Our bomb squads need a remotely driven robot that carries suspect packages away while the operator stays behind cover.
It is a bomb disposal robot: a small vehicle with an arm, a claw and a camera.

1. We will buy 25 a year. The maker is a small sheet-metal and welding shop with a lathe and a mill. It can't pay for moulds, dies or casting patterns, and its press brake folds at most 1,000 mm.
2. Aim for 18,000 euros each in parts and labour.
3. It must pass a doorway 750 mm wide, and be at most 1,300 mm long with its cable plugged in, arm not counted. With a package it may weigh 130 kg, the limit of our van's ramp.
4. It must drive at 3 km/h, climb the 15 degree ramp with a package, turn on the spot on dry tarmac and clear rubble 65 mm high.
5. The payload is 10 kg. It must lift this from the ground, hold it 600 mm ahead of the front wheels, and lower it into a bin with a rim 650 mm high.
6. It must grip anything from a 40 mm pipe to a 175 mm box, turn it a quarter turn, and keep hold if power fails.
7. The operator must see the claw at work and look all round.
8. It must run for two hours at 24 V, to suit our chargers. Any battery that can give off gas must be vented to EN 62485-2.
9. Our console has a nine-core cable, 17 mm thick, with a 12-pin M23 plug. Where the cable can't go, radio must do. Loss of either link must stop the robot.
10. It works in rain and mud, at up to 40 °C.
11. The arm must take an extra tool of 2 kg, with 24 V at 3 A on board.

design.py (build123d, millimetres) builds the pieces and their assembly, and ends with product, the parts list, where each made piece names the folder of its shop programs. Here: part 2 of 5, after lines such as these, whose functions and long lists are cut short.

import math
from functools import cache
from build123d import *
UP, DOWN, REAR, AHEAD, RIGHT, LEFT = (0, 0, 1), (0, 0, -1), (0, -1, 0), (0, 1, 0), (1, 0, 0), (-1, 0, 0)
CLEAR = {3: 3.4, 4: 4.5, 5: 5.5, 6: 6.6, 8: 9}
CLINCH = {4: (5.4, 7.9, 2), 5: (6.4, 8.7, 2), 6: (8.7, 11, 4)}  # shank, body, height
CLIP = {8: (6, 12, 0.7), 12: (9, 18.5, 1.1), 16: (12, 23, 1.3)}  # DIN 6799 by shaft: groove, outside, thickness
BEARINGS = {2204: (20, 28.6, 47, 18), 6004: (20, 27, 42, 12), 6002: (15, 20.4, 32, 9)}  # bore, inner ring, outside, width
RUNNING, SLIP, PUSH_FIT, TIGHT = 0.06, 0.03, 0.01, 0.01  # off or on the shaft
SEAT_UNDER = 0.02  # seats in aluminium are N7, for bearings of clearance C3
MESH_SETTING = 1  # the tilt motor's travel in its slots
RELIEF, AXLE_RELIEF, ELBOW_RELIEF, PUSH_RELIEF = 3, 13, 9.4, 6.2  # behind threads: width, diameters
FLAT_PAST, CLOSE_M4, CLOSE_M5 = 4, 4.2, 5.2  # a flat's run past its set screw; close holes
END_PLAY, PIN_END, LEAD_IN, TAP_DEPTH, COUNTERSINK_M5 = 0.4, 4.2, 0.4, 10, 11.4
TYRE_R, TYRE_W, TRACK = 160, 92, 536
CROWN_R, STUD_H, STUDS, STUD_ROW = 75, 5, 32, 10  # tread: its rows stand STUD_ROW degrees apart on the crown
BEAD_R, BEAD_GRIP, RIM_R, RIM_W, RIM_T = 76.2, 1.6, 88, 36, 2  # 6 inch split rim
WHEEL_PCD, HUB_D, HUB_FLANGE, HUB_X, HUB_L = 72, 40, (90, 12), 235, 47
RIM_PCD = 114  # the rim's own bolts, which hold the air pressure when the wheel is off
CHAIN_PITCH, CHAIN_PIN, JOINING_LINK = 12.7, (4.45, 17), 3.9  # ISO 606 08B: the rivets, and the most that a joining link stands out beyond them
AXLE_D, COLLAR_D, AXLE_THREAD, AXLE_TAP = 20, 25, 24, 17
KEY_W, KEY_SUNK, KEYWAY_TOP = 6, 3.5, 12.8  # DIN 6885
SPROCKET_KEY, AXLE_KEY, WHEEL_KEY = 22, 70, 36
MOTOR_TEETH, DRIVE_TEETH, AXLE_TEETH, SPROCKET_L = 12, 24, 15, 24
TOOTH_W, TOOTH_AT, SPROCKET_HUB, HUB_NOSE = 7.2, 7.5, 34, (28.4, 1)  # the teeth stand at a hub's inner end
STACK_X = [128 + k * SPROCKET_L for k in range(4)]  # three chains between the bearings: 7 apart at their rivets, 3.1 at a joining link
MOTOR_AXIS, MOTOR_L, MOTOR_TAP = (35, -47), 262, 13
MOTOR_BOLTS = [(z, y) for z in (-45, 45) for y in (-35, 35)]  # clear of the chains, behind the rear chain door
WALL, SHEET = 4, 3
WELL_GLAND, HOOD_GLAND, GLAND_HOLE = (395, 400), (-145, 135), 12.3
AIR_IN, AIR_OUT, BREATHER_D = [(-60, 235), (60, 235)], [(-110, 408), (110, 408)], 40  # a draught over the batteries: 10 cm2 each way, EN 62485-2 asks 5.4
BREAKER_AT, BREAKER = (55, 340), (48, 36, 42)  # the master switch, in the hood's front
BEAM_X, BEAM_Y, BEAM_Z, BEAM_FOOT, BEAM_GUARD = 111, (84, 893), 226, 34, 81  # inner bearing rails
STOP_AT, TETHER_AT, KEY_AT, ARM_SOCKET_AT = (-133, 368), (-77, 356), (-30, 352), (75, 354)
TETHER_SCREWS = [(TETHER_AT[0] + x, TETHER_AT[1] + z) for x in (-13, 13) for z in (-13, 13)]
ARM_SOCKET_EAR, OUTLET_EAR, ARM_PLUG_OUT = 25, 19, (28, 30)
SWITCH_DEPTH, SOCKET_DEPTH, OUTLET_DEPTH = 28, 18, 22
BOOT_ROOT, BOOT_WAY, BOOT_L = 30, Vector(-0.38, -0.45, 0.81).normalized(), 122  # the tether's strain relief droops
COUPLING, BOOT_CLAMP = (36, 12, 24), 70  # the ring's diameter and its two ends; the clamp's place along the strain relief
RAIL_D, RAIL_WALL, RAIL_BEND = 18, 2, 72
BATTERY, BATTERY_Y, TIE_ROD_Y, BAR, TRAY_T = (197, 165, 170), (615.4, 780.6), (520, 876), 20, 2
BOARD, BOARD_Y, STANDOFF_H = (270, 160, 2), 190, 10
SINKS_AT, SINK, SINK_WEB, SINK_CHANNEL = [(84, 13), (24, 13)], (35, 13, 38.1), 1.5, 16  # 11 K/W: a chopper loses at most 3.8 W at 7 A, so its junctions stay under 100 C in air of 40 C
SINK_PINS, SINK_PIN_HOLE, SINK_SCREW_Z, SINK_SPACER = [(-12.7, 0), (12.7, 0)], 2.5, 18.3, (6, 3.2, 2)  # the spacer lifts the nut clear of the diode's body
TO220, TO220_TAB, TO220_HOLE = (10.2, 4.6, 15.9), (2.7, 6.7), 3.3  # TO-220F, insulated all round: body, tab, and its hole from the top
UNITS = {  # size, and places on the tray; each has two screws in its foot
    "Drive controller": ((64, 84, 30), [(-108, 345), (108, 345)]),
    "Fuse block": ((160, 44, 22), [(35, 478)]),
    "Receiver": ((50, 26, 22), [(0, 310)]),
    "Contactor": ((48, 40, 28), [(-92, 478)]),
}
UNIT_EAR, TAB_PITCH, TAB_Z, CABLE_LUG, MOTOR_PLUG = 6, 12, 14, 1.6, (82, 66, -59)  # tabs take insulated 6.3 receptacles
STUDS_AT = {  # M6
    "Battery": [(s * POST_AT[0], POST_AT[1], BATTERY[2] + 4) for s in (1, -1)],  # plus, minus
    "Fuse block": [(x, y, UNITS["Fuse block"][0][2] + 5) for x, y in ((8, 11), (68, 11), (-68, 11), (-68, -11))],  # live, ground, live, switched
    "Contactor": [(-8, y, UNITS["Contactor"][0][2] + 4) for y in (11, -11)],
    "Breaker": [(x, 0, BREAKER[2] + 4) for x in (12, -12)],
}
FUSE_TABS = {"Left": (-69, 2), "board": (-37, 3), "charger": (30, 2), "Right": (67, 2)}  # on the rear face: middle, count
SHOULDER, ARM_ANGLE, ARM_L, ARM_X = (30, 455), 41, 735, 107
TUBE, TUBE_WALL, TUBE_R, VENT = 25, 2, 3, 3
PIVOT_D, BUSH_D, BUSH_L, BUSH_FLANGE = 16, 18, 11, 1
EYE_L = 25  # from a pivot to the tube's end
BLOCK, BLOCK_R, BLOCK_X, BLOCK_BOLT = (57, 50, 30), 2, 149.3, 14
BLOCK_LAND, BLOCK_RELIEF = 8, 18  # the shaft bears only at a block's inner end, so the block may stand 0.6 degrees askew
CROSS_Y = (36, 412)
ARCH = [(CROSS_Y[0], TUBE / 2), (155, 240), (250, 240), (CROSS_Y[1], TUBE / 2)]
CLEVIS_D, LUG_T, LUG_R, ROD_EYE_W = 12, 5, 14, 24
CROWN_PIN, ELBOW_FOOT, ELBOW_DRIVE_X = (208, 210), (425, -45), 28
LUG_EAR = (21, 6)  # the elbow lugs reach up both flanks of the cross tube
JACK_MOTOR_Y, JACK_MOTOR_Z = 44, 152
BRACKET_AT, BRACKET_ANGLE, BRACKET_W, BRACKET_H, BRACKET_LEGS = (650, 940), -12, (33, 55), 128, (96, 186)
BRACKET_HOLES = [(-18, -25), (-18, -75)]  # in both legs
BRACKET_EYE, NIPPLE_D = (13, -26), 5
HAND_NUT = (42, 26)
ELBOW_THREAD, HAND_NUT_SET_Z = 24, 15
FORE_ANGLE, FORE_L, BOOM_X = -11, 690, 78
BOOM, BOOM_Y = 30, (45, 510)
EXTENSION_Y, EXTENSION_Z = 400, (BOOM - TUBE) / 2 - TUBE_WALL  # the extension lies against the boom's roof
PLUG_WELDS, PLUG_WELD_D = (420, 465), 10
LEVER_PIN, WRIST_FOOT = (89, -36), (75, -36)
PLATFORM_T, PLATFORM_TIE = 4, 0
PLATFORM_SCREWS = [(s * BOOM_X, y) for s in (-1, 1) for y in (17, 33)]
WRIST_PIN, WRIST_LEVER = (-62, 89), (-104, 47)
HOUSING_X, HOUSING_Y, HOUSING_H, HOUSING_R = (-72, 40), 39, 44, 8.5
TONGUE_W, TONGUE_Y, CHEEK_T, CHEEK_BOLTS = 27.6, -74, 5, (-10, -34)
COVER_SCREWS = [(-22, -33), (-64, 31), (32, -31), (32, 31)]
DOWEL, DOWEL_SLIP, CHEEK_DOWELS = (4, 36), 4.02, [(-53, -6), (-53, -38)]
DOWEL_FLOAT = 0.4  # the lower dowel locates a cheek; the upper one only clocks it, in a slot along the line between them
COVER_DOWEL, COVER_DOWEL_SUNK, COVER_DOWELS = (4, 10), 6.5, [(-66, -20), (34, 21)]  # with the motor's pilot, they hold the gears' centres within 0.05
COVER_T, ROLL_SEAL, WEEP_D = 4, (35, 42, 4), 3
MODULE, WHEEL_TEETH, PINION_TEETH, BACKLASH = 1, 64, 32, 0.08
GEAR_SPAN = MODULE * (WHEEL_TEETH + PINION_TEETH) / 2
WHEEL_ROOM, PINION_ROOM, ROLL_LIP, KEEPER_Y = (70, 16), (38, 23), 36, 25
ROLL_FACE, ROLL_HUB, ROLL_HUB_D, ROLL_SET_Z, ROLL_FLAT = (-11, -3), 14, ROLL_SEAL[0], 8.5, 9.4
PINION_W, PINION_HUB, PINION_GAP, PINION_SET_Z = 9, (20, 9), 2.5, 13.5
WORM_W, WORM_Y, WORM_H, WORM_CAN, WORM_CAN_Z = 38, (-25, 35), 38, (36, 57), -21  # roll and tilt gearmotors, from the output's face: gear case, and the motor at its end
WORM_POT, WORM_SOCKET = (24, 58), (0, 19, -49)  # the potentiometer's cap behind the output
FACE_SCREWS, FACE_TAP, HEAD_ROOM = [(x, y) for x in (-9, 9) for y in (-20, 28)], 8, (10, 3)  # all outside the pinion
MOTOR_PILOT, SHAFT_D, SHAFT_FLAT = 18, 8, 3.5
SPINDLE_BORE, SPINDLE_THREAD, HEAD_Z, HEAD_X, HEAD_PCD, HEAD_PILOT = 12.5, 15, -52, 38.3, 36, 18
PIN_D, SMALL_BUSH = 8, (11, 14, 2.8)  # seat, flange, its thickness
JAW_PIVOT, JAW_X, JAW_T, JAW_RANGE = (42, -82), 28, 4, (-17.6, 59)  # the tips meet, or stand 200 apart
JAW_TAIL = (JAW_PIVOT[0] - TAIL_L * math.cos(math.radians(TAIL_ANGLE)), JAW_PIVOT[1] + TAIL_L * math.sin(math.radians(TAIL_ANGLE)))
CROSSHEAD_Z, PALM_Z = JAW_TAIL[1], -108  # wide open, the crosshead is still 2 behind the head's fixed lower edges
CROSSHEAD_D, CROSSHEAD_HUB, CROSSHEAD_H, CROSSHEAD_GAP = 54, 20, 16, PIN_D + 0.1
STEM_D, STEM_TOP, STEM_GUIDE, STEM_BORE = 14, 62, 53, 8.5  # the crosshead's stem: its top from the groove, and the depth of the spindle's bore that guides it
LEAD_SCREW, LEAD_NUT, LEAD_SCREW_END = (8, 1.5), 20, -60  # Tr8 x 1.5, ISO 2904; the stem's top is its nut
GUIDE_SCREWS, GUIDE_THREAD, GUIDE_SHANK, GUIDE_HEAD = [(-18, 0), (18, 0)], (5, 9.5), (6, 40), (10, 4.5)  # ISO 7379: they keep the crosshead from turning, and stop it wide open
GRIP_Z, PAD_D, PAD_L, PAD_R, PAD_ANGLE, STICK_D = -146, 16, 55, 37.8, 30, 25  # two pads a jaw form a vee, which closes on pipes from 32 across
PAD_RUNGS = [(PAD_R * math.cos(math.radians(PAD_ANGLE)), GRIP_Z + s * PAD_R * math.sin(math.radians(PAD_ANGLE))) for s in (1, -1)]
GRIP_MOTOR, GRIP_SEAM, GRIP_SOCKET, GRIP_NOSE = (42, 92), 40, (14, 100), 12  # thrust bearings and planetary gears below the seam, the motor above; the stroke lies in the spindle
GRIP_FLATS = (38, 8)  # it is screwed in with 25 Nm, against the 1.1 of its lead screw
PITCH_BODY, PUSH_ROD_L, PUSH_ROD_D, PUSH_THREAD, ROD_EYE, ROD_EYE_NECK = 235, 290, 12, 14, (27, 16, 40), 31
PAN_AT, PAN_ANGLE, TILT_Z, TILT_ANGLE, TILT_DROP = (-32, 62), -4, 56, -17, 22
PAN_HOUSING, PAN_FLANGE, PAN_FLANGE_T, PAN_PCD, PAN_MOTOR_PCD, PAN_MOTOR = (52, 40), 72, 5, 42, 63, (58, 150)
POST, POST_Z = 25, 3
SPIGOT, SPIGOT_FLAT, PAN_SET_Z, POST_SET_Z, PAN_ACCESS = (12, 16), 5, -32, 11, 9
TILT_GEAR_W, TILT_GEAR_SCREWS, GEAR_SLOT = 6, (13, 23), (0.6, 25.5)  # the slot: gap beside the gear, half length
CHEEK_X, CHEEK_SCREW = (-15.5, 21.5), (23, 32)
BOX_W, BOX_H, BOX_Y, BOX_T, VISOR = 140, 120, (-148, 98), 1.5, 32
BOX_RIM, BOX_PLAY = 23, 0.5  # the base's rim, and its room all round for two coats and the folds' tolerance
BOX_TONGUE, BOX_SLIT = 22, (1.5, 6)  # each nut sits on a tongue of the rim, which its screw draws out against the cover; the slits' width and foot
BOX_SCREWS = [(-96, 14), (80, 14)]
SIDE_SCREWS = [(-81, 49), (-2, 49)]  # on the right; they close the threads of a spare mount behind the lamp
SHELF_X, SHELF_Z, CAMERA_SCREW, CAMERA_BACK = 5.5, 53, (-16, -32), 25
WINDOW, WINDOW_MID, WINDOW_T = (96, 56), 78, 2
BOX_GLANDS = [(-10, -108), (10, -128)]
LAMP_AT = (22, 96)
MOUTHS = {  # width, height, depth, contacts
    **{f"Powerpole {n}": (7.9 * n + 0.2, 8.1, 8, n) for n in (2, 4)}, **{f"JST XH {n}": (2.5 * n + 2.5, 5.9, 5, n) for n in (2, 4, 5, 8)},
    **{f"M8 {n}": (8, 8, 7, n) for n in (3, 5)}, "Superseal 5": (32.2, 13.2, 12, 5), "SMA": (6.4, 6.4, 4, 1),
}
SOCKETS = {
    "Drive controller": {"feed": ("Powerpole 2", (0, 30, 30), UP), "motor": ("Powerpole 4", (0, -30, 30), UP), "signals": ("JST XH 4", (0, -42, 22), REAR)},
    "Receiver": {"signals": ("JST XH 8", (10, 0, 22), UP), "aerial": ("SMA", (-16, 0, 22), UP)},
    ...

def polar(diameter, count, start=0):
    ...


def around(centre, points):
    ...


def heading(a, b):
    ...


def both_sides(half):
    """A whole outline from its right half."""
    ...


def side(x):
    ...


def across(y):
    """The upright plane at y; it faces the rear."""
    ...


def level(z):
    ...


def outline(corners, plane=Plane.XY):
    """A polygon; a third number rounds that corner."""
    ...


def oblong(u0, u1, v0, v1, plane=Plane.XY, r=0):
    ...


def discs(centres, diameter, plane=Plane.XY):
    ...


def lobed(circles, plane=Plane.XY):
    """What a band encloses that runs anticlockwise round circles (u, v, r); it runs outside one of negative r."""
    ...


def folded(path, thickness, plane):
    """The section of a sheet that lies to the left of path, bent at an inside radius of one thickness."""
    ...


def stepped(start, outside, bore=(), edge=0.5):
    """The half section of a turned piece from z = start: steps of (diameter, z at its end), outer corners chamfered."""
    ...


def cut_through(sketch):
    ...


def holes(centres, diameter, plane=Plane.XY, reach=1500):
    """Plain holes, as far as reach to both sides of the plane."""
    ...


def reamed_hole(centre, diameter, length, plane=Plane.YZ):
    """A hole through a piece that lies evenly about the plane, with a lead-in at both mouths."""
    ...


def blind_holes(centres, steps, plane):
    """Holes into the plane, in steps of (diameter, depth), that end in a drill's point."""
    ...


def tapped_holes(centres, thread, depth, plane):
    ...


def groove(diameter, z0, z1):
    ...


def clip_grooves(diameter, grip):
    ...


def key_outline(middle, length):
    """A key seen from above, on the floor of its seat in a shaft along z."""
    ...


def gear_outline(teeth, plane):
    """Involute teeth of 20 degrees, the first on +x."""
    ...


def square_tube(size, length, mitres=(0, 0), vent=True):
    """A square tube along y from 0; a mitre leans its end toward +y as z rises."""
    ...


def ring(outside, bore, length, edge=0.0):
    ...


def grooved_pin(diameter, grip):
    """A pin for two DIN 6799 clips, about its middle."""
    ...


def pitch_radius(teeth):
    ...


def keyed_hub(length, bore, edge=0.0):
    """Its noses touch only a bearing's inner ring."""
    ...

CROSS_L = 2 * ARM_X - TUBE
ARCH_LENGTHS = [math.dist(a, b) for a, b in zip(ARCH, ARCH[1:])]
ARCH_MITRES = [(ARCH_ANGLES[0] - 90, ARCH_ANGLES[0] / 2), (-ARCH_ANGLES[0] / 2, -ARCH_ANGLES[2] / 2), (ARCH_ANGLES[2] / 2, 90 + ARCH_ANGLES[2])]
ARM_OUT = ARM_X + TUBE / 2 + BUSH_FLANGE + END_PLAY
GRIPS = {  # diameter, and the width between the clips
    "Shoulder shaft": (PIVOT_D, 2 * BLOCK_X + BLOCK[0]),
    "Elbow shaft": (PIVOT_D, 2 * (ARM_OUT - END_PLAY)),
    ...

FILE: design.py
def make_pivot_block():
    with BuildPart() as block:
        extrude(oblong(-BLOCK[1] / 2, BLOCK[1] / 2, -BLOCK[2] / 2, BLOCK[2] / 2, Plane.YZ, BLOCK_R), BLOCK[0] / 2, both=True)
        reamed_hole((0, 0), PIVOT_D + SLIP, BLOCK[0])
        blind_holes([(0, 0)], [(BLOCK_RELIEF, BLOCK[0] - BLOCK_LAND)], side(BLOCK[0] / 2))
        holes([(0, -BLOCK_BOLT), (0, BLOCK_BOLT)], CLEAR[6])
    return block.part


def make_round_eye():
    with BuildPart() as eye:
        extrude(lobed([(0, 0, TUBE / 2), (EYE_L, -TUBE / 2, 0), (EYE_L, TUBE / 2, 0)], Plane.YZ), TUBE / 2, both=True)
        reamed_hole((0, 0), BUSH_D, TUBE)
    return eye.part


def make_elbow_eye():
    with BuildPart() as eye:
        extrude(oblong(-TUBE / 2, TUBE / 2, -TUBE / 2, TUBE / 2, Plane.XZ), EYE_L, both=True)
        reamed_hole((0, 0), BUSH_D, TUBE)
        holes([(0, 0)], NIPPLE_D, level(TUBE / 2), TUBE / 2)  # grease enters between the two bushes
    return eye.part


def make_arm_tube():
    return square_tube(TUBE, ARM_L - 2 * EYE_L)


def make_cross_tube():
    return square_tube(TUBE, CROSS_L)


def make_arch_post():
    return square_tube(TUBE, ARCH_LENGTHS[0], ARCH_MITRES[0])


def make_arch_crown():
    return square_tube(TUBE, ARCH_LENGTHS[1], ARCH_MITRES[1], vent=False)


def make_arch_strut():
    return square_tube(TUBE, ARCH_LENGTHS[2], ARCH_MITRES[2], vent=False)


def make_crown_lug():
    top = ARCH[1][1] - CROWN_PIN[1] + 4
    with BuildPart() as lug:
        extrude(lobed([(0, 0, LUG_R), (20, top, 2), (-20, top, 2)], Plane.YZ), LUG_T / 2, both=True)
        holes([(0, 0)], CLEVIS_D, Plane.YZ)
    return lug.part


def make_elbow_lug():
    with BuildPart() as lug:
        (reach, top), y, h = LUG_EAR, CROSS_Y[1], TUBE / 2
        extrude(lobed([(*ELBOW_FOOT, LUG_R), (y + reach, top, 2), (y - reach, top, 2), (y - reach + 6, -h - 2, 8)], Plane.YZ), LUG_T / 2, both=True)
        cut_through(oblong(y - h, y + h, -h, h, Plane.YZ, 2))
        holes([ELBOW_FOOT], CLEVIS_D, Plane.YZ)
    return lug.part


def make_tool_bracket():
    """A strap outside the left tube, with M6 holes for an accessory's clamp."""
    upper, lower = BRACKET_LEGS
    with BuildPart() as bracket:
        extrude(folded([(-lower, -BRACKET_H), (0, -BRACKET_H), (0, 0), (-upper, 0)], SHEET, side(-BRACKET_W[0])), BRACKET_W[1])
        extrude(oblong(0, BRACKET_W[1], -2 * lower, -25, r=3), SHEET, both=True, mode=Mode.SUBTRACT)
        extrude(oblong(0, BRACKET_W[1], -2 * lower, -100, level(-BRACKET_H), 3), SHEET, both=True, mode=Mode.SUBTRACT)
        holes(BRACKET_HOLES, CLEAR[6])
        holes([BRACKET_EYE], CLEAR[8], Plane.XZ)
    return bracket.part


def make_shoulder_shaft():
    return grooved_pin(*GRIPS["Shoulder shaft"])


def make_foot_pin():
    return grooved_pin(*GRIPS["Foot pin"])


def make_clevis_pin():
    return grooved_pin(*GRIPS["Clevis pin"])


def make_elbow_shaft():
    with BuildPart() as shaft:
        revolve(stepped(-ARM_OUT - PIN_END, [(PIVOT_D - RUNNING, ARM_OUT), (12, ARM_OUT + ELBOW_THREAD)], edge=0.8), Axis.Z)
        groove(ELBOW_RELIEF, ARM_OUT, ARM_OUT + RELIEF)
        groove(*clip_grooves(*GRIPS["Elbow shaft"])[0])
    return shaft.part


def make_elbow_nut():
    with BuildPart() as nut:
        revolve(stepped(0, [(26, 6), HAND_NUT], edge=1), Axis.Z)
        holes([(0, 0)], 12)
        extrude(discs([(0, HAND_NUT_SET_Z)], 6, Plane.YZ), HAND_NUT[0], mode=Mode.SUBTRACT)  # for the screw that locks it
    return nut.part


# ================================================================ forearm
def make_forearm_eye():
    with BuildPart() as eye:
        extrude(oblong(-BOOM / 2, BOOM / 2, -BOOM / 2, BOOM / 2, across(BOOM_Y[0])), BOOM_Y[0] + BOOM / 2)
        reamed_hole((0, 0), PIVOT_D, BOOM)
        tapped_holes([(0, y) for _, y in PLATFORM_SCREWS[:2]], 6, TAP_DEPTH, level(BOOM / 2))
    return eye.part


def make_torque_tube():
    return square_tube(BOOM, 2 * BOOM_X - BOOM)


def make_boom():
    """The extension is welded in: all round the mouth, and through two holes in the roof."""
    with BuildPart() as boom:
        add(square_tube(BOOM, BOOM_Y[1] - BOOM_Y[0]))
        holes([(0, y - BOOM_Y[0]) for y in PLUG_WELDS], PLUG_WELD_D, level(BOOM / 2), TUBE_WALL)
    return boom.part


def make_boom_extension():
    return square_tube(TUBE, FORE_L - EYE_L - EXTENSION_Y, vent=False)


def make_elbow_lever():
    h = BOOM / 2
    with BuildPart() as lever:
        extrude(lobed([(*LEVER_PIN, LUG_R), (h, h - 4, 0), (4 - h, -h, 0), (8 - h, -h - 8, 4)], Plane.YZ), LUG_T / 2, both=True)
        cut_through(oblong(-h, h, -h, h, Plane.YZ, 2))
        holes([LEVER_PIN], CLEVIS_D, Plane.YZ)
    return lever.part


def make_boom_lug():
    with BuildPart() as lug:
        extrude(lobed([(0, 0, 11), (15, -WRIST_FOOT[1], 2), (-15, -WRIST_FOOT[1], 2)], Plane.YZ), WALL / 2, both=True)
        holes([(0, 0)], PIN_D, Plane.YZ)
    return lug.part


def make_link_pin():
    return grooved_pin(*GRIPS["Link pin"])


def make_push_rod():
    with BuildPart() as rod:
        revolve(stepped(-PUSH_THREAD, [(8, 0), (PUSH_ROD_D, PUSH_ROD_L), (8, PUSH_ROD_L + PUSH_THREAD)], edge=0.8), Axis.Z)
        groove(PUSH_RELIEF, -2, 0)
        groove(PUSH_RELIEF, PUSH_ROD_L, PUSH_ROD_L + 2)
    return rod.part


def make_rod_eye():
    w, h, length = ROD_EYE
    with BuildPart() as eye:
        extrude(oblong(-h / 2, h / 2, -ROD_EYE_NECK, length - ROD_EYE_NECK, Plane.YZ), w / 2, both=True)
        reamed_hole((0, 0), PIN_D, w)
        tapped_holes([(0, 0)], 8, PUSH_THREAD + 2, Plane.YX.offset(ROD_EYE_NECK))
    return eye.part


# ================================================================ wrist and claw
ROLL_SEAT_Z = -WHEEL_ROOM[1] - 2 * BEARINGS[6004][3]
ROLL_MOTOR_SCREWS = [(x - GEAR_SPAN, -y) for x, y in FACE_SCREWS]
KEEPERS = [(0, -KEEPER_Y), (0, KEEPER_Y)]
DOWEL_SEAT = [(COVER_DOWEL[0] - TIGHT, COVER_DOWEL_SUNK), (COVER_DOWEL[0] - 0.2, COVER_DOWEL_SUNK + 2)]  # reamed, drilled


def make_wrist_pin():
    return grooved_pin(*GRIPS["Wrist pin"])


def dowel_slot(x):
    with BuildSketch(side(x)) as sketch:
        with Locations(CHEEK_DOWELS[0]):
            SlotCenterToCenter(DOWEL_FLOAT, DOWEL_SLIP, rotation=heading(*CHEEK_DOWELS))
    return sketch.sketch


def make_wrist_cheek():
    with BuildPart() as cheek:
        extrude(lobed([(*WRIST_PIN, 16), (*WRIST_LEVER, 11), (WRIST_PIN[0], CHEEK_BOLTS[1], 10), (*CHEEK_DOWELS[1], 5)], Plane.YZ), CHEEK_T / 2, both=True)
        cut_through(dowel_slot(0))
        holes([CHEEK_DOWELS[1]], DOWEL_SLIP, Plane.YZ)
        holes([WRIST_PIN], PIVOT_D, Plane.YZ)
        holes([WRIST_LEVER], PIN_D, Plane.YZ)
        holes([(WRIST_PIN[0], z) for z in CHEEK_BOLTS], CLEAR[6], Plane.YZ)
    return cheek.part


def housing_outline(z):
    (left, right), y, r, w = HOUSING_X, HOUSING_Y, HOUSING_R, TONGUE_W / 2
    return outline([(right, -y, r), (right, y, r), (left, y, r), (left, -y, r), (-w, -y, r), (-w, TONGUE_Y, 2), (w, TONGUE_Y, 2), (w, -y, r)], level(z))


def make_wrist_housing():
    with BuildPart() as housing:
        extrude(housing_outline(-HOUSING_H), HOUSING_H)
        holes([(0, 0)], WHEEL_ROOM[0], reach=WHEEL_ROOM[1])
        holes([(-GEAR_SPAN, 0)], PINION_ROOM[0], reach=PINION_ROOM[1])
        holes([(0, 0)], BEARINGS[6004][2] - SEAT_UNDER, reach=-ROLL_SEAT_Z)  # two 6004
        holes([(0, 0)], ROLL_LIP)
        holes([(-GEAR_SPAN, 0)], WEEP_D)
        holes(ROLL_MOTOR_SCREWS, HEAD_ROOM[0], reach=HEAD_ROOM[1])
        blind_holes(COVER_DOWELS, DOWEL_SEAT, Plane.XY)
        holes(CHEEK_DOWELS, DOWEL[0] - TIGHT, Plane.YZ)
        tapped_holes(COVER_SCREWS, 4, TAP_DEPTH, Plane.XY)
        tapped_holes(KEEPERS, 5, TAP_DEPTH, level(-WHEEL_ROOM[1]))
        holes([(WRIST_PIN[0], z) for z in CHEEK_BOLTS], CLEAR[6], Plane.YZ)
    return housing.part


def make_wrist_cover():
    with BuildPart() as cover:
        extrude(oblong(*HOUSING_X, -HOUSING_Y, HOUSING_Y, r=HOUSING_R), COVER_T)
        holes([(0, 0)], ROLL_SEAL[1])
        holes([(-GEAR_SPAN, 0)], MOTOR_PILOT)
        holes(COVER_DOWELS, DOWEL_SLIP)
        holes(ROLL_MOTOR_SCREWS, CLEAR[4])
        holes(COVER_SCREWS, CLEAR[4])
    return cover.part


SPINDLE_TOP = ROLL_HUB - 0.5


def make_roll_spindle():
    with BuildPart() as spindle:
        outside = [(HEAD_PILOT, HEAD_Z), (46, -HOUSING_H - 1), (26, ROLL_SEAT_Z), (20 + TIGHT, -WHEEL_ROOM[1] - 0.5), (20 - SLIP, SPINDLE_TOP)]
        revolve(stepped(HEAD_Z - SHEET, outside), Axis.Z)
        holes([(0, 0)], SPINDLE_BORE)
        holes([(0, 0)], STEM_D, level(HEAD_Z - SHEET), STEM_GUIDE)
        holes([(0, 0)], 14, level(SPINDLE_TOP), SPINDLE_THREAD)  # M14 x 1.5
        cut_through(oblong(ROLL_FLAT, 20, ROLL_SET_Z - FLAT_PAST, 20, Plane.XZ))
        holes(polar(HEAD_PCD, 4, 45), 4)
        holes(GUIDE_SCREWS, GUIDE_THREAD[0])
    return spindle.part


def make_roll_gear():
    with BuildPart() as gear:
        revolve(stepped(-WHEEL_ROOM[1], [(26, ROLL_FACE[0]), (ROLL_HUB_D, ROLL_HUB)], [(20, ROLL_HUB)]), Axis.Z)
        extrude(gear_outline(WHEEL_TEETH, level(ROLL_FACE[0])), ROLL_FACE[1] - ROLL_FACE[0])
        holes([(0, 0)], 20)
        extrude(discs([(0, ROLL_SET_Z)], 6, Plane.YZ), 20, mode=Mode.SUBTRACT)
    return gear.part


def make_pinion():
    with BuildPart() as pinion:
        revolve(stepped(0, [(PINION_HUB[0], PINION_W + PINION_HUB[1])]), Axis.Z)
        extrude(gear_outline(PINION_TEETH, Plane.XY), PINION_W)
        reamed_hole((0, 0), SHAFT_D, PINION_W + PINION_HUB[1], level((PINION_W + PINION_HUB[1]) / 2))
        extrude(discs([(0, PINION_SET_Z)], 5, Plane.YZ), 20, mode=Mode.SUBTRACT)
    return pinion.part


def make_claw_head():
    y, z = JAW_PIVOT
    with BuildPart() as head:
        extrude(folded(both_sides([(HEAD_X, PALM_Z), (HEAD_X, HEAD_Z)]), SHEET, Plane.XZ), 60, both=True)
        cheek = [(24, HEAD_Z + 1), (24, HEAD_Z - 12, 4), (y + 11, z + 10, 8), (y + 11, z - 9, 8), (28, PALM_Z, 8)]
        extrude(outline(both_sides(cheek), Plane.YZ), 60, both=True, mode=Mode.INTERSECT)
        holes(both_sides([JAW_PIVOT]), PIN_D, Plane.YZ)
        holes([(0, 0)], HEAD_PILOT + 0.2)
        holes(polar(HEAD_PCD, 4, 45), CLEAR[4])
        holes(GUIDE_SCREWS, CLOSE_M5)
    return head.part


def make_jaw_plate():
    middle, tip = PAD_RUNGS
    with BuildPart() as plate:
        throat, vee = (24, -100, -10), (STICK_D, GRIP_Z, -13.2)
        extrude(lobed([(*tip, 7), (43, GRIP_Z - 8, 10), (*JAW_PIVOT, 11), (*JAW_TAIL, 7), throat, (*middle, 7), vee], Plane.YZ), JAW_T / 2, both=True)
        holes([JAW_PIVOT], SMALL_BUSH[0], Plane.YZ)
        holes([JAW_TAIL, *PAD_RUNGS], CLOSE_M4, Plane.YZ)
    return plate.part


def make_rung():
    with BuildPart() as rung:
        revolve(stepped(-JAW_X, [(PIN_D - RUNNING, JAW_X)], edge=0.3), Axis.Z)
        for end in (level(JAW_X), Plane.YX.offset(JAW_X)):
            tapped_holes([(0, 0)], 4, TAP_DEPTH, end)
    return rung.part


def make_jaw_pad():
    return ring(PAD_D, PIN_D, PAD_L)


def make_small_bush():
    seat, flange, height = SMALL_BUSH
    with BuildPart() as bush:
        revolve(stepped(-JAW_T, [(seat + 0.04, 0), (flange, height)], [(PIN_D, height)], 0.3), Axis.Z)
    return bush.part


def make_jaw_pin():
    return grooved_pin(*GRIPS["Jaw pin"])


def make_crosshead():
    """A spool with the tail rungs of both jaws in its groove. Its stem slides in the roll spindle and takes the moment of unequal jaw loads, so the lead screw only pulls."""
    h, gap = CROSSHEAD_H / 2, CROSSHEAD_GAP / 2
    with BuildPart() as crosshead:
        revolve(stepped(-h, [(CROSSHEAD_D, h), (STEM_D - SLIP, STEM_TOP)]), Axis.Z)
        revolve(oblong(CROSSHEAD_HUB / 2, CROSSHEAD_D, -gap, gap, Plane.XZ), Axis.Z, mode=Mode.SUBTRACT)
        blind_holes([(0, 0)], [(STEM_BORE, h + STEM_TOP - LEAD_NUT)], Plane.YX.offset(h))
        holes([(0, 0)], LEAD_SCREW[0])
        holes(GUIDE_SCREWS, CLEAR[GUIDE_SHANK[0]])
        holes(GUIDE_SCREWS, GUIDE_HEAD[0] + 1, level(-h), h)
    return crosshead.part


# ================================================================ camera head
PAN_BOTTOM = -PLATFORM_T - PAN_HOUSING[1]
PAN_SEAT_Z = -PLATFORM_T - 2 * BEARINGS[6002][3]
PAN_GROOVE, PAN_SOCKET = (CLIP[16][0], PAN_SEAT_Z - CLIP[16][2] - 0.05, PAN_SEAT_Z), (SHAFT_D + 0.05, 13)
TILT_MOTOR_Z = GEAR_SPAN - TILT_DROP
CHEEK_SCREWS = [(x + s * CHEEK_SCREW[0], y) for x, s in zip(CHEEK_X, (-1, 1)) for y in (-CHEEK_SCREW[1], CHEEK_SCREW[1])]


def make_platform():
    edge, (x, y) = BOOM_X + BOOM / 2 - 1, PAN_AT
    with BuildPart() as platform:
        corners = [(-edge, -BOOM / 2, 3), (edge, -BOOM / 2, 3), (edge, 42, 3), (x + 50, 42, 10), (x + 20, y + 29, 15), (x - 20, y + 29, 15), (-edge, 42, 10)]
        extrude(outline(corners), PLATFORM_T)
        holes(PLATFORM_SCREWS, CLEAR[6])
        holes([PAN_AT], 28)
        cut_through(oblong(PLATFORM_TIE - 4, PLATFORM_TIE + 4, -BOOM, BOOM / 2 + 4, r=2))  # for a cable tie
        holes(around(PAN_AT, polar(PAN_PCD, 3, 30)), CLEAR[4])
    return platform.part


def make_pan_housing():
    with BuildPart() as housing:
        outside = [(PAN_FLANGE, PAN_BOTTOM + PAN_FLANGE_T), (PAN_HOUSING[0], -PLATFORM_T)]
        revolve(stepped(PAN_BOTTOM, outside, [(26, PAN_SEAT_Z), (BEARINGS[6002][2] - SEAT_UNDER, -PLATFORM_T)]), Axis.Z)  # two 6002
        tapped_holes(polar(PAN_PCD, 3, 30), 4, TAP_DEPTH, level(-PLATFORM_T))
        holes(polar(PAN_MOTOR_PCD, 4, 45), CLEAR[4])
        extrude(discs([(0, PAN_SET_Z)], PAN_ACCESS, Plane.YZ), 40, mode=Mode.SUBTRACT)  # the way to the set screw
    return housing.part


def make_pan_spindle():
    with BuildPart() as spindle:
        revolve(stepped(PAN_SET_Z - 6, [(15 + TIGHT, -PLATFORM_T), (20, POST_Z), (SPIGOT[0] - SLIP, POST_Z + SPIGOT[1])]), Axis.Z)
        groove(*PAN_GROOVE)
        blind_holes([(0, 0)], [PAN_SOCKET], Plane.YX.offset(6 - PAN_SET_Z))
        cut_through(oblong(SPIGOT_FLAT, 20, POST_SET_Z - FLAT_PAST, 30, Plane.XZ))
        extrude(discs([(0, PAN_SET_Z)], 4, Plane.YZ), 20, mode=Mode.SUBTRACT)
    return spindle.part


def make_pan_post():
    with BuildPart() as post:
        extrude(oblong(-POST / 2, POST / 2, -POST / 2, POST / 2, level(POST_Z)), TILT_Z + POST / 2 - POST_Z)
        blind_holes([(0, 0)], [(SPIGOT[0], SPIGOT[1] + 3)], Plane.YX.offset(-POST_Z))
        reamed_hole((0, TILT_Z), PIN_D, POST)
        tapped_holes([(0, TILT_Z - z) for z in TILT_GEAR_SCREWS], 4, TAP_DEPTH, side(POST / 2))
        extrude(discs([(0, POST_SET_Z)], 6, Plane.YZ), POST, mode=Mode.SUBTRACT)
    return post.part


def make_tilt_gear():
    with BuildPart() as gear:
        extrude(gear_outline(WHEEL_TEETH, Plane.XY), TILT_GEAR_W)
        reamed_hole((0, 0), PIN_D, TILT_GEAR_W, level(TILT_GEAR_W / 2))
        holes([(-z, 0) for z in TILT_GEAR_SCREWS], CLOSE_M4)
    return gear.part


def make_tilt_pin():
    return grooved_pin(*GRIPS["Tilt pin"])


def make_tilt_cheek():
    x, y = CHEEK_SCREW
    with BuildPart() as cheek:
        extrude(folded([(x + 9, 0), (0, 0), (0, -TILT_DROP - 13)], WALL, Plane.XZ), y + 8, both=True)
        ear = [(y + 8, 1), (y + 8, -20, 4), (10, -TILT_DROP - 13, 8)]
        extrude(outline(both_sides(ear), Plane.YZ), 60, both=True, mode=Mode.INTERSECT)
        holes([(0, -TILT_DROP)], SMALL_BUSH[0], Plane.YZ)
        holes([(x, -y), (x, y)], CLEAR[4])
    return cheek.part


def make_camera_base():
    """A tray whose rim stands up inside the cover, so that all the box's seams open downward."""
    inset, (gap, reach) = BOX_T + BOX_PLAY, GEAR_SLOT
    x, back, front = BOX_W / 2 - inset, BOX_Y[0] + inset, BOX_Y[1] - inset
    with BuildPart() as base:
        extrude(folded([(back, BOX_RIM), (back, 0), (front, 0), (front, BOX_RIM)], BOX_T, Plane.YZ), x - 5, both=True)
        extrude(folded(both_sides([(-x, BOX_RIM), (-x, 0)]), BOX_T, across(front - 5)), front - back - 10)
        cut_through(oblong(POST / 2 - gap, POST / 2 + TILT_GEAR_W + gap, -reach, reach, r=0.5))  # the tilt gear reaches in
        for y in [y + s * BOX_TONGUE / 2 for y, _ in BOX_SCREWS for s in (-1, 1)][:-1]:  # the rim's end frees the front tongues
            cut_through(oblong(y - BOX_SLIT[0] / 2, y + BOX_SLIT[0] / 2, BOX_SLIT[1], BOX_RIM, Plane.YZ))
        holes(CHEEK_SCREWS[:2], CLEAR[4])
        holes(CHEEK_SCREWS[2:], CLINCH[4][0])
        holes(BOX_SCREWS, CLINCH[4][0], Plane.YZ)
        holes(BOX_GLANDS, GLAND_HOLE)
    return base.part


def make_camera_cover():
    peak = BOX_Y[1] + VISOR
    with BuildPart() as cover:
        extrude(folded(both_sides([(BOX_W / 2, 0), (BOX_W / 2, BOX_H)]), BOX_T, across(peak)), peak - BOX_Y[0])
        cut_through(outline([(BOX_Y[1], 0), (peak + 10, 0), (peak + 10, BOX_H), (peak, BOX_H), (peak, BOX_H / 2 - 15, 90)], Plane.YZ))
        holes(BOX_SCREWS, CLEAR[4], Plane.YZ)
        holes([LAMP_AT], 10.3, side(BOX_W / 2), BOX_T)
        holes(SIDE_SCREWS, CLINCH[4][0], side(BOX_W / 2), BOX_T)
    return cover.part


def window_outline(lap, y):
    w, h = WINDOW[0] / 2 + lap, WINDOW[1] / 2 + lap
    return oblong(-w, w, WINDOW_MID - h, WINDOW_MID + h, across(y), 6)


def box_section(y):
    """What fills the camera's cover, at y."""
    return outline(both_sides([(BOX_W / 2 - BOX_T, 0), (BOX_W / 2 - BOX_T, BOX_H - BOX_T, BOX_T + 0.2)]), across(y))


def make_camera_back():
    with BuildPart() as back:
        extrude(box_section(BOX_Y[0] + BOX_T), BOX_T)
    return back.part


def make_camera_front():
    with BuildPart() as front:
        extrude(box_section(BOX_Y[1]), BOX_T)
        cut_through(window_outline(0, BOX_Y[1]))
    return front.part


def make_camera_window():
    with BuildPart() as window:
        extrude(window_outline(8, BOX_Y[1] - BOX_T), WINDOW_T)
    return window.part


def make_camera_shelf():
    web = SHELF_X + SHEET
    with BuildPart() as shelf:
        extrude(folded([(-48, BOX_T), (web, BOX_T), (web, SHELF_Z), (-30, SHELF_Z)], SHEET, Plane.XZ), 45, both=True)
        with BuildSketch(side(SHELF_X)):  # the tilt motor slides to set the gears' mesh
            for centres, width in ((FACE_SCREWS, CLEAR[4]), ([(0, 0)], MOTOR_PILOT + 0.2)):
                with Locations(*[(-y, TILT_MOTOR_Z + z) for z, y in centres]):
                    SlotCenterToCenter(MESH_SETTING, width, rotation=90)
        extrude(amount=SHEET, mode=Mode.SUBTRACT)
        holes(CHEEK_SCREWS[:2], CLINCH[4][0])
        holes([CAMERA_SCREW], CLEAR[6], level(SHELF_Z), SHEET)  # 1/4-20 camera screw
        holes([CAMERA_SCREW], 13, level(BOX_T), SHEET)  # the driver's way to it
    return shelf.part


# ================================================================ standard parts
FLATS = {3: 5.5, 4: 7, 5: 8, 6: 10, 8: 13, 10: 16, 16: 24}


def hexagon(flats, plane=Plane.XY):
    return outline(polar(flats / math.cos(math.radians(30)), 6), plane)

@cache
def make_screw(standard, d, length):
    with BuildPart() as screw:
        extrude(discs([(0, 0)], d), -length)
        if standard == "ISO7380":
            with BuildSketch(Plane.XZ):
                with BuildLine():
                    Polyline((0.38 * d, 0.55 * d), (0, 0.55 * d), (0, 0), (0.95 * d, 0), (0.95 * d, 0.08 * d))
                    RadiusArc((0.38 * d, 0.55 * d), (0.95 * d, 0.08 * d), 1.1 * d)
                make_face()
            revolve(axis=Axis.Z)
            extrude(hexagon(0.62 * d, level(0.2 * d)), d, mode=Mode.SUBTRACT)
        elif standard == "ISO4762":
            extrude(discs([(0, 0)], 1.5 * d + 1), d)
            extrude(hexagon(0.8 * d, level(0.45 * d)), d, mode=Mode.SUBTRACT)
        elif standard == "ISO10642":
            revolve(outline([(0, 0), (1.12 * d, 0), (0, -1.12 * d)], Plane.XZ), Axis.Z)
            extrude(hexagon(0.6 * d), -0.4 * d, mode=Mode.SUBTRACT)
        elif standard == "ISO4017":
            extrude(hexagon(FLATS[d]), 0.66 * d)
        elif standard == "DIN6921":
            extrude(discs([(0, 0)], 2.35 * d), 0.2 * d)
            extrude(hexagon(FLATS[d]), 1.1 * d)
        elif standard == "ISO4026":
            extrude(hexagon(d / 2), -0.45 * d, mode=Mode.SUBTRACT)
    return screw.part


@cache
def make_nut(d, height, flats=None, collar=0):
    with BuildPart() as nut:
        extrude(hexagon(flats or FLATS[d]), height)
        if collar:
            extrude(discs([(0, 0)], 0.88 * FLATS[d], level(height)), collar)
        holes([(0, 0)], d)
    return nut.part


@cache
def make_clinch_nut(d):
    shank, body, height = CLINCH[d]
    with BuildPart() as nut:
        revolve(stepped(-0.9, [(shank, 0), (body, height)], [(d, height)], 0), Axis.Z)
    return nut.part


@cache
def make_clip(shaft):
    root, outside, thickness = CLIP[shaft]
    with BuildPart() as clip:
        add(ring(outside, root, thickness))
        cut_through(oblong(0, outside, -0.42 * root, 0.42 * root))
    return clip.part


def make_inner_ring(number):
    bore, land, _, width = BEARINGS[number]
    return ring(land, bore, width)


def make_outer_ring(number):
    _, land, outside, width = BEARINGS[number]
    return ring(outside, land + 0.6, width, 0.3)


def make_pivot_bush():
    with BuildPart() as bush:
        revolve(stepped(-BUSH_L, [(BUSH_D, 0), (24, BUSH_FLANGE)], [(PIVOT_D, BUSH_FLANGE)], 0.3), Axis.Z)
    return bush.part


def make_o_ring(bore, cord):
    with BuildPart() as seal:
        Torus((bore + cord) / 2, cord / 2)
    return seal.part


def make_dowel(d, length):
    with BuildPart() as dowel:
        revolve(stepped(0, [(d, length)], edge=LEAD_IN), Axis.Z)
    return dowel.part


def make_guide_screw():
    """From its shoulder, the thread points down."""
    top = GUIDE_SHANK[1] + GUIDE_HEAD[1]
    with BuildPart() as screw:
        revolve(stepped(-GUIDE_THREAD[1], [(GUIDE_THREAD[0], 0), GUIDE_SHANK, (GUIDE_HEAD[0], top)], edge=0.3), Axis.Z)
        extrude(hexagon(3, level(top)), -2.5, mode=Mode.SUBTRACT)
    return screw.part


def make_seal(shaft, outside, width):
    r, lip, t = outside / 2, shaft / 2, (outside - shaft) / 8
    with BuildPart() as seal:
        revolve(outline([(r, 0), (r, width), (lip + t / 2, width), (lip - 0.1, t), (lip + t, t / 2), (lip + 1.3 * t, width - t), (r - t, width - t), (r - t, 0)], Plane.XZ), Axis.Z)
    return seal.part


def make_key(length):
    with BuildPart() as key:
        extrude(key_outline(0, length), KEY_W)
    return key.part


def make_gland(bore):
    with BuildPart() as gland:
        revolve(stepped(-8, [(12, 5), (15, 16)], edge=1), Axis.Z)
        extrude(hexagon(15), 3.5)
        holes([(0, 0)], bore)
    return gland.part


def make_breather():
    """A cowl whose grille faces down, along y."""
    with BuildPart() as breather:
        revolve(stepped(-10, [(BREATHER_D, 0), (BREATHER_D + 8, 22)], edge=1), Axis.Z)
        holes([(0, 0)], BREATHER_D - 6, reach=20)
        with BuildSketch(level(2)), Locations((0, BREATHER_D / 2)), GridLocations(9, 0, 4, 1):
            Rectangle(7.5, BREATHER_D)
        extrude(amount=18, mode=Mode.SUBTRACT)
    return breather.part


def make_rail_plug():
    with BuildPart() as plug:
        revolve(stepped(-11, [(RAIL_D - 2 * RAIL_WALL + 0.08, 0), (RAIL_D, 3)], edge=1), Axis.Z)
    return plug.part


def make_grease_nipple():
    with BuildPart() as nipple:
        revolve(stepped(-3, [(NIPPLE_D + 0.08, 0), (8, 3), (4.6, 6), (6.5, 10)], edge=0.8), Axis.Z)
    return nipple.part


def make_eye_bolt():
    with BuildPart() as bolt:
        revolve(stepped(-10, [(6, 0), (17, 5)]), Axis.Z)
        with Locations((0, 0, 15)):
            Torus(10, 3, rotation=(90, 0, 0))
    return bolt.part


def socket_mouths(name):
    for plug, at, out in SOCKETS.get(name, {}).values():
        (w, h, depth, contacts), mouth = MOUTHS[plug], Plane(at, x_dir=AHEAD if out[0] else RIGHT, z_dir=out)
        extrude(discs([(0, 0)], w, mouth) if w == h else oblong(-w / 2, w / 2, -h / 2, h / 2, mouth), -depth, mode=Mode.SUBTRACT)
        extrude(discs([(w * ((k + 1) / (contacts + 1) - 0.5), 0) for k in range(contacts)], h / 8, mouth.offset(-depth)), depth - 1)


def terminal_studs(name):
    for *centre, z in STUDS_AT.get(name, []):
        extrude(discs([tuple(centre)], 14, level(z)), -5)
        extrude(discs([tuple(centre)], 6, level(z)), 10)


# ================================================================ bought wheels and drives
def make_tyre():
    """Stud tread, with its inner tube and valve."""
    seat, base, centre = RIM_W - RIM_T, TYRE_R - STUD_H, TYRE_R - CROWN_R
    shoulder = Vector(centre, 0) + Vector(CROWN_R - STUD_H, 0).rotate(Axis.Z, 36)
    with BuildPart() as stud:
        extrude(outline([(13.5, 0), (0, 11), (-13.5, 0), (0, -11)], side(CROWN_R - STUD_H - 2.5)), STUD_H + 2.5, taper=4)
    with BuildPart() as edge_stud:
        add(stud.part)
        extrude(oblong(-20, 20, -7, 7, Plane.YZ), TYRE_R, mode=Mode.INTERSECT)
    with BuildPart() as tyre:
        with BuildSketch(Plane.XZ):
            with BuildLine():
                Polyline((RIM_R, -seat), (BEAD_R - BEAD_GRIP, -seat), (BEAD_R - BEAD_GRIP, seat), (RIM_R, seat))
                for s in (-1, 1):
                    ThreePointArc((RIM_R, s * seat), (122, s * TYRE_W / 2), (shoulder.X, s * shoulder.Y))
                ThreePointArc((shoulder.X, -shoulder.Y), (base, 0), (shoulder.X, shoulder.Y))
            make_face()
            with Locations((114, 0)):
                RectangleRounded(64, 68, 29, mode=Mode.SUBTRACT)
        revolve(axis=Axis.Z)
        extrude(discs([(0, 0)], 8, side(-BEAD_R - 1)), 18)
        extrude(discs([(13 - BEAD_R, 0)], 7), 44)
    studs = [Rot(0, 0, 360 / STUDS * (k + row % 2 / 2 + 0.25)) * Pos(centre, 0, 0) * Rot(0, row * STUD_ROW, 0) * (edge_stud if abs(row) == 3 else stud).solid()
             for row in range(-3, 4) for k in range(STUDS)]
    return tyre.part.fuse(Compound(studs))


def make_rim_half():
    with BuildPart() as rim:
        hole, seat = HUB_D / 2 + 0.1, RIM_W - RIM_T
        section = [(hole, 0), (BEAD_R, 0, 8), (BEAD_R, seat), (RIM_R, seat), (RIM_R, RIM_W), (BEAD_R - RIM_T, RIM_W, 3), (BEAD_R - RIM_T, RIM_T, 6), (hole, RIM_T)]
        revolve(outline(section, Plane.XZ), Axis.Z)
        holes(polar(WHEEL_PCD, 4, 45) + polar(RIM_PCD, 4, 45), CLEAR[8])
        extrude(oblong(-BEAD_R - 1, 18 - BEAD_R, -4.5, 4.5), 5, mode=Mode.SUBTRACT)
    return rim.part


def make_plate_wheel(teeth, bore=SPROCKET_HUB + 0.1):
    r = pitch_radius(teeth)
    gap = lobed([(r, 0, 4.3), (r + 7, -7.5, 0), (r + 7, 7.5, 0)])
    with BuildPart() as wheel:
        with BuildSketch(level(TOOTH_AT)):
            Circle(r + 3.5)
            with PolarLocations(0, teeth):
                add(gap, mode=Mode.SUBTRACT)
        extrude(amount=TOOTH_W / 2, both=True)
        holes([(0, 0)], bore)
    return wheel.part


def make_sprocket(teeth):
    wheel, hub = make_plate_wheel(teeth, HUB_NOSE[0]), keyed_hub(SPROCKET_L, AXLE_D + SLIP)
    with BuildPart() as sprocket:
        add([wheel, hub])
    return sprocket.part


def make_chain(teeth, span):  # side plates and rivet ends all round, and the rollers of the two free runs
    """The joining link has its spring clip toward +x."""
    wheels = [(y, 0, pitch_radius(z)) for y, z in zip((0, span), teeth)]
    track = lobed(wheels).face().outer_wire()
    links = round(track.length / CHAIN_PITCH)
    pins = [tuple(track.position_at(k / links))[:2] for k in range(links)]
    free = [p for p in pins if all(math.dist(p, w[:2]) > w[2] + 8.5 for w in wheels)]
    joining = free[2:4]
    (rivet, width), inside, outside = CHAIN_PIN, 3.8, 7
    outer, inner = [lobed([(y, z, r + waist) for y, z, r in wheels]) for waist in (4.2, -4.2)]
    with BuildPart() as chain:
        with BuildSketch(side(inside), side(-outside)):
            add(outer)
            add(inner, mode=Mode.SUBTRACT)
            with Locations(*pins):
                Circle(5.9)
        extrude(amount=outside - inside)
        extrude(discs(free, 8.3, Plane.YZ), inside, both=True)
        for s in (-1, 1):
            extrude(discs(pins, rivet, side(s * outside)), s * (width / 2 - outside))
        extrude(lobed([(*p, 4.5) for p in joining], side(outside)), 1)
        extrude(discs(joining, rivet, side(width / 2)), JOINING_LINK)
    return chain.part


def make_gearmotor(hand):
    """Worm box, motor and brake; the output leaves along z, and x is up."""
    with BuildPart() as motor:
        extrude(oblong(-50, 76, -50, 50, r=12), -86)
        extrude(oblong(-55, 55, -52, 52, r=8), -MOTOR_TAP - 2)
        extrude(discs([(0, 0)], 57.6), 3)
        for diameter, start, end in ((76, 50, 225), (68, 225, MOTOR_L)):
            extrude(discs([MOTOR_AXIS], diameter, across(hand * start)), -hand * (end - start))
        top, y, z = MOTOR_PLUG
        extrude(oblong(hand * y - 20, hand * y + 20, z - 8, z + 8, side(top), 2), -20)
        socket_mouths("Right gearmotor" if hand > 0 else "Left gearmotor")
        holes([(0, 0)], COLLAR_D + 0.1, reach=50)
        holes(MOTOR_BOLTS, 6, reach=MOTOR_TAP)
    return motor.part


OUTPUT_END = STACK_X[1] - BEAM_X - 0.3


def make_gearmotor_shaft():
    seat, end = STACK_X[0] - BEAM_X, OUTPUT_END
    with BuildPart() as shaft:
        revolve(stepped(-49.9, [(COLLAR_D, seat), (AXLE_D, end)], edge=0), Axis.Z)
        extrude(key_outline(seat + SPROCKET_L / 2, SPROCKET_KEY), KEY_W, mode=Mode.SUBTRACT)
        holes([(0, 0)], 8, level(end), AXLE_TAP)
    return shaft.part


def make_jack(name, shut):
    """A screw actuator along z from its foot's pin: gear case, cover tube, and the motor beside it."""
    with BuildPart() as jack:
        extrude(lobed([(0, 0, 12), (12, 19, 0), (-12, 19, 0)], Plane.YZ), ROD_EYE_W / 2, both=True)
        case = extrude(lobed([(0, 2, 24), (0, JACK_MOTOR_Y, 28)], level(18)), 48, mode=Mode.PRIVATE)
        add(case.fillet(4, case.edges().filter_by(Plane.XY)))
        revolve(stepped(66, [(31, shut - 30), (33, shut - 18)]), Axis.Z)
        extrude(discs([(0, JACK_MOTOR_Y)], 52, level(66)), JACK_MOTOR_Z - 66)
        extrude(discs([(0, 0)], ROD_EYE_W + 0.1, level(30)), shut, mode=Mode.SUBTRACT)
        holes([(0, 0)], CLEVIS_D, Plane.YZ)
        socket_mouths(name)
    return jack.part


def make_jack_rod(shut):
    with BuildPart() as rod:
        revolve(stepped(30 - shut, [(ROD_EYE_W, 12)], edge=2), Axis.Z)
        holes([(0, 0)], CLEVIS_D, Plane.YZ)
    return rod.part


def make_wrist_actuator():
    with BuildPart() as actuator:
        revolve(stepped(-10, [(BOOM - 1, PITCH_BODY)], edge=2), Axis.Z)
        extrude(discs([(0, 0)], 16.1, level(105)), PITCH_BODY, mode=Mode.SUBTRACT)
        holes([(0, 0)], PIN_D, Plane.YZ)
        _, (x, y, z), _ = SOCKETS["Wrist actuator"]["motor"]
        extrude(lobed([(x, y, 6), (-6, 11, 0), (6, 11, 0)], level(z)), 16)
        socket_mouths("Wrist actuator")
    return actuator.part


def make_wrist_rod():
    with BuildPart() as rod:
        revolve(stepped(-140, [(16, 0)]), Axis.Z)
        holes([(0, 0)], 8, reach=PUSH_THREAD + 3)
    return rod.part


def make_grip_actuator():
    """A planetary gearmotor whose output is a lead screw, between two thrust bearings."""
    d, length = GRIP_MOTOR
    with BuildPart() as actuator:
        revolve(stepped(-GRIP_NOSE, [(14, 0), (d, length - 4), (d - 4, length), GRIP_SOCKET], edge=1), Axis.Z)
        groove(d - 1.5, GRIP_SEAM, GRIP_SEAM + 1.5)
        for s in (-1, 1):
            cut_through(oblong(s * GRIP_FLATS[0] / 2, s * d, 0, GRIP_FLATS[1], Plane.YZ))
        holes([(0, 0)], LEAD_SCREW[0] + 0.1, reach=GRIP_NOSE)
        socket_mouths("Grip actuator")
    return actuator.part


def make_grip_rod():
    with BuildPart() as rod:
        revolve(stepped(LEAD_SCREW_END, [(LEAD_SCREW[0], ROLL_HUB + GRIP_NOSE - 0.1)]), Axis.Z)
    return rod.part


def make_small_motor(name):
    """A worm gearmotor: the output leaves along z, the motor lies along y, and a potentiometer sits behind the output."""
    (can, length), (cap, height), (_, mouth, z) = WORM_CAN, WORM_POT, WORM_SOCKET
    with BuildPart() as barrel:
        revolve(stepped(0, [(can - 6, 2), (can, length - 6), (can - 2, length - 3), (13, length)], edge=0.8), Axis.Z)
    with BuildPart() as motor:
        extrude(oblong(-WORM_W / 2, WORM_W / 2, *WORM_Y, r=4), -WORM_H)
        chamfer(motor.edges().filter_by(Plane.XY), 1)
        add(Pos(0, WORM_Y[1], WORM_CAN_Z) * Rot(-90, 0, 0) * barrel.part)
        revolve(stepped(-height, [(cap, 1 - WORM_H), (MOTOR_PILOT - PUSH_FIT, 3)]), Axis.Z)
        extrude(discs([(0, z)], 14, across(mouth)), mouth)
        holes([(0, 0)], SHAFT_D + 0.05, reach=15)
        holes(FACE_SCREWS, 4, reach=FACE_TAP)
        socket_mouths(name)
    return motor.part


def make_pan_motor():
    d, length = PAN_MOTOR
    with BuildPart() as motor:
        revolve(stepped(-length, [(d, -9), (PAN_FLANGE, 0), (25.9, 2)], edge=0.8), Axis.Z)
        holes([(0, 0)], SHAFT_D + 0.05, reach=15)
        holes(polar(PAN_MOTOR_PCD, 4, 45), 4, reach=9)
        socket_mouths("Pan motor")
    return motor.part


def make_motor_shaft(length):
    with BuildPart() as shaft:
        revolve(stepped(-14.9, [(SHAFT_D - 0.02, length)]), Axis.Z)
        cut_through(oblong(SHAFT_FLAT, SHAFT_D, 6, length + 1, Plane.XZ))
    return shaft.part


# ================================================================ bought electrics
def make_battery():
    w, l, h = BATTERY
    with BuildPart() as battery:
        extrude(oblong(-w / 2, w / 2, -l / 2, l / 2, r=5), h)
        for x in (-40, 40):  # two handles in the lid, with room for the fingers under them
            extrude(oblong(x - 27, x + 27, -35, 60, level(h), 8), -28, mode=Mode.SUBTRACT)
            extrude(oblong(x - 7, x + 7, -36, 61, level(h)), -8)
        terminal_studs("Battery")
    return battery.part


def make_unit(name):
    """A cased unit on a foot with two screw holes."""
    w, l, h = UNITS[name][0]
    with BuildPart() as unit:
        extrude(oblong(-w / 2, w / 2, -l / 2 - 2 * UNIT_EAR, l / 2 + 2 * UNIT_EAR, r=4), 3)
        extrude(oblong(-w / 2, w / 2, -l / 2, l / 2, r=3), h)
        holes([(0, s * (l / 2 + UNIT_EAR)) for s in (-1, 1)], CLEAR[4])
        if name in ("Drive controller", "Fuse block"):  # cooling ribs, or the fuses' backs
            with BuildSketch(level(h)):
                with Locations((-30, 9) if name == "Fuse block" else (0, 0)), GridLocations(10, 0, 5, 1):
                    Rectangle(4, l / 3)
            extrude(amount=6)
        for x, count in FUSE_TABS.values() if name == "Fuse block" else []:  # 6.3 mm tabs
            with BuildSketch(across(-l / 2)):
                with Locations((x, TAB_Z)), GridLocations(TAB_PITCH, 0, count, 1):
                    Rectangle(6.3, 0.8)
            extrude(amount=7)
        socket_mouths(name)
        terminal_studs(name)
    return unit.part


def make_heat_sink():
    """An upright extrusion on two solder pins, with a channel for a TO-220 on each side of its web."""
    w, l, h = SINK
    with BuildPart() as sink:
        with BuildSketch():
            Rectangle(w, SINK_WEB)
            with GridLocations(SINK_CHANNEL + SINK_WEB, 0, 2, 1):
                Rectangle(SINK_WEB, l)
            with GridLocations((w + SINK_CHANNEL) / 2, (l - 1) / 4, 2, 5):
                Rectangle((w - SINK_CHANNEL) / 2, 1)
            with Locations(*SINK_PINS):
                Circle(1.7)
        extrude(amount=h)
        extrude(discs(SINK_PINS, SINK_PIN_HOLE - 0.2), -BOARD[2] - 2)
        holes([(0, SINK_SCREW_Z)], 3.2, Plane.XZ)
    return sink.part


def make_to220(legs):
    """Its back lies on the rear face of the heat sink's web."""
    (w, thickness, h), top, back = TO220, SINK_SCREW_Z + TO220_HOLE, across(-SINK_WEB / 2)
    with BuildPart() as package:
        extrude(oblong(-w / 2, w / 2, top - h, top, back), TO220_TAB[0])
        extrude(oblong(-w / 2, w / 2, top - h, top - TO220_TAB[1], back), thickness)
        holes([(0, SINK_SCREW_Z)], 3.2, Plane.XZ)
        with BuildSketch(level(top - h)), Locations(*legs):
            Rectangle(0.8, 0.5)
        extrude(amount=h - top - BOARD[2] - 1.3)
    return package.part


def make_breaker():
    """Its studs point along z, its bush and toggle the other way."""
    w, l, h = BREAKER
    with BuildPart() as breaker:
        extrude(oblong(-w / 2, w / 2, -l / 2, l / 2, r=3), h)
        revolve(stepped(-26, [(6, -10), (12, 1)]), Axis.Z)
        terminal_studs("Breaker")
    return breaker.part


def make_terminal_boot():
    """Pushes over a stud's nut, and covers the lug, which leaves along x."""
    with BuildPart() as boot:
        revolve(stepped(0, [(19, 13)], edge=1), Axis.Z)
        extrude(oblong(0, 17, -7.5, 7.5), 11)
        extrude(oblong(6, 18, -6, 6), 9.5, mode=Mode.SUBTRACT)
        holes([(0, 0)], 15, reach=CABLE_LUG + 0.4)
        extrude(hexagon(FLATS[6] - 0.1), 11, mode=Mode.SUBTRACT)
    return boot.part


def make_tether_socket():
    with BuildPart() as socket:
        revolve(stepped(-SOCKET_DEPTH, [(26, 0), (45, 3), (30, 12), (27, 22)]), Axis.Z)
        holes(around((-TETHER_AT[0], -TETHER_AT[1]), TETHER_SCREWS), CLEAR[3])
    return socket.part


def make_tether_ring():
    d, start, end = COUPLING
    with BuildPart() as coupling:
        revolve(stepped(start, [(d, end)], [(27, end)], 1), Axis.Z)
        holes(polar(d + 1, 18), 3)  # flutes
    return coupling.part


def make_tether_plug():
    boot = Plane((0, 0, BOOT_ROOT), x_dir=BOOT_WAY.cross(Vector(UP)), z_dir=BOOT_WAY)
    half = Plane(boot.location * Plane.XZ.location)
    section = [(0, 0), (16, 0), (17, 62), (19, 64), (19, 76), (17, 78), (16, 92), (18, 93), (18, 100), (14, 102), (11, BOOT_L), (0, BOOT_L)]
    with BuildPart() as plug:
        revolve(stepped(COUPLING[1], [(31, BOOT_ROOT)], edge=1), Axis.Z)
        with Locations((0, 0, BOOT_ROOT)):
            Sphere(16.8)
        revolve(outline(section, half), Axis(boot.origin, BOOT_WAY))
        extrude(oblong(15, 28, BOOT_CLAMP - 5, BOOT_CLAMP + 5, half, 2), 5, both=True)  # the clamp's ears, and its screw
        extrude(discs([(23.5, BOOT_CLAMP)], 7, half), 8, both=True)
        holes([(0, 0)], COUPLING[0] + 4, reach=COUPLING[2])
    return plug.part


def make_arm_socket():
    with BuildPart() as socket:
        extrude(lobed([(0, ARM_SOCKET_EAR, 6), (0, 0, 21), (0, -ARM_SOCKET_EAR, 6), (0, 0, 21)]), 3)
        revolve(stepped(-SOCKET_DEPTH, [(26, 1), (27, 16)]), Axis.Z)
        holes([(0, -ARM_SOCKET_EAR), (0, ARM_SOCKET_EAR)], CLEAR[3])
    return socket.part


def make_arm_plug():
    with BuildPart() as plug:
        revolve(stepped(6, [(38, 20), (30, 42)], edge=1.5), Axis.Z)
        extrude(discs([(0, ARM_PLUG_OUT[1])], 18, Plane.XZ), ARM_PLUG_OUT[0])
        holes([(0, 0)], 27, reach=16)
    return plug.part
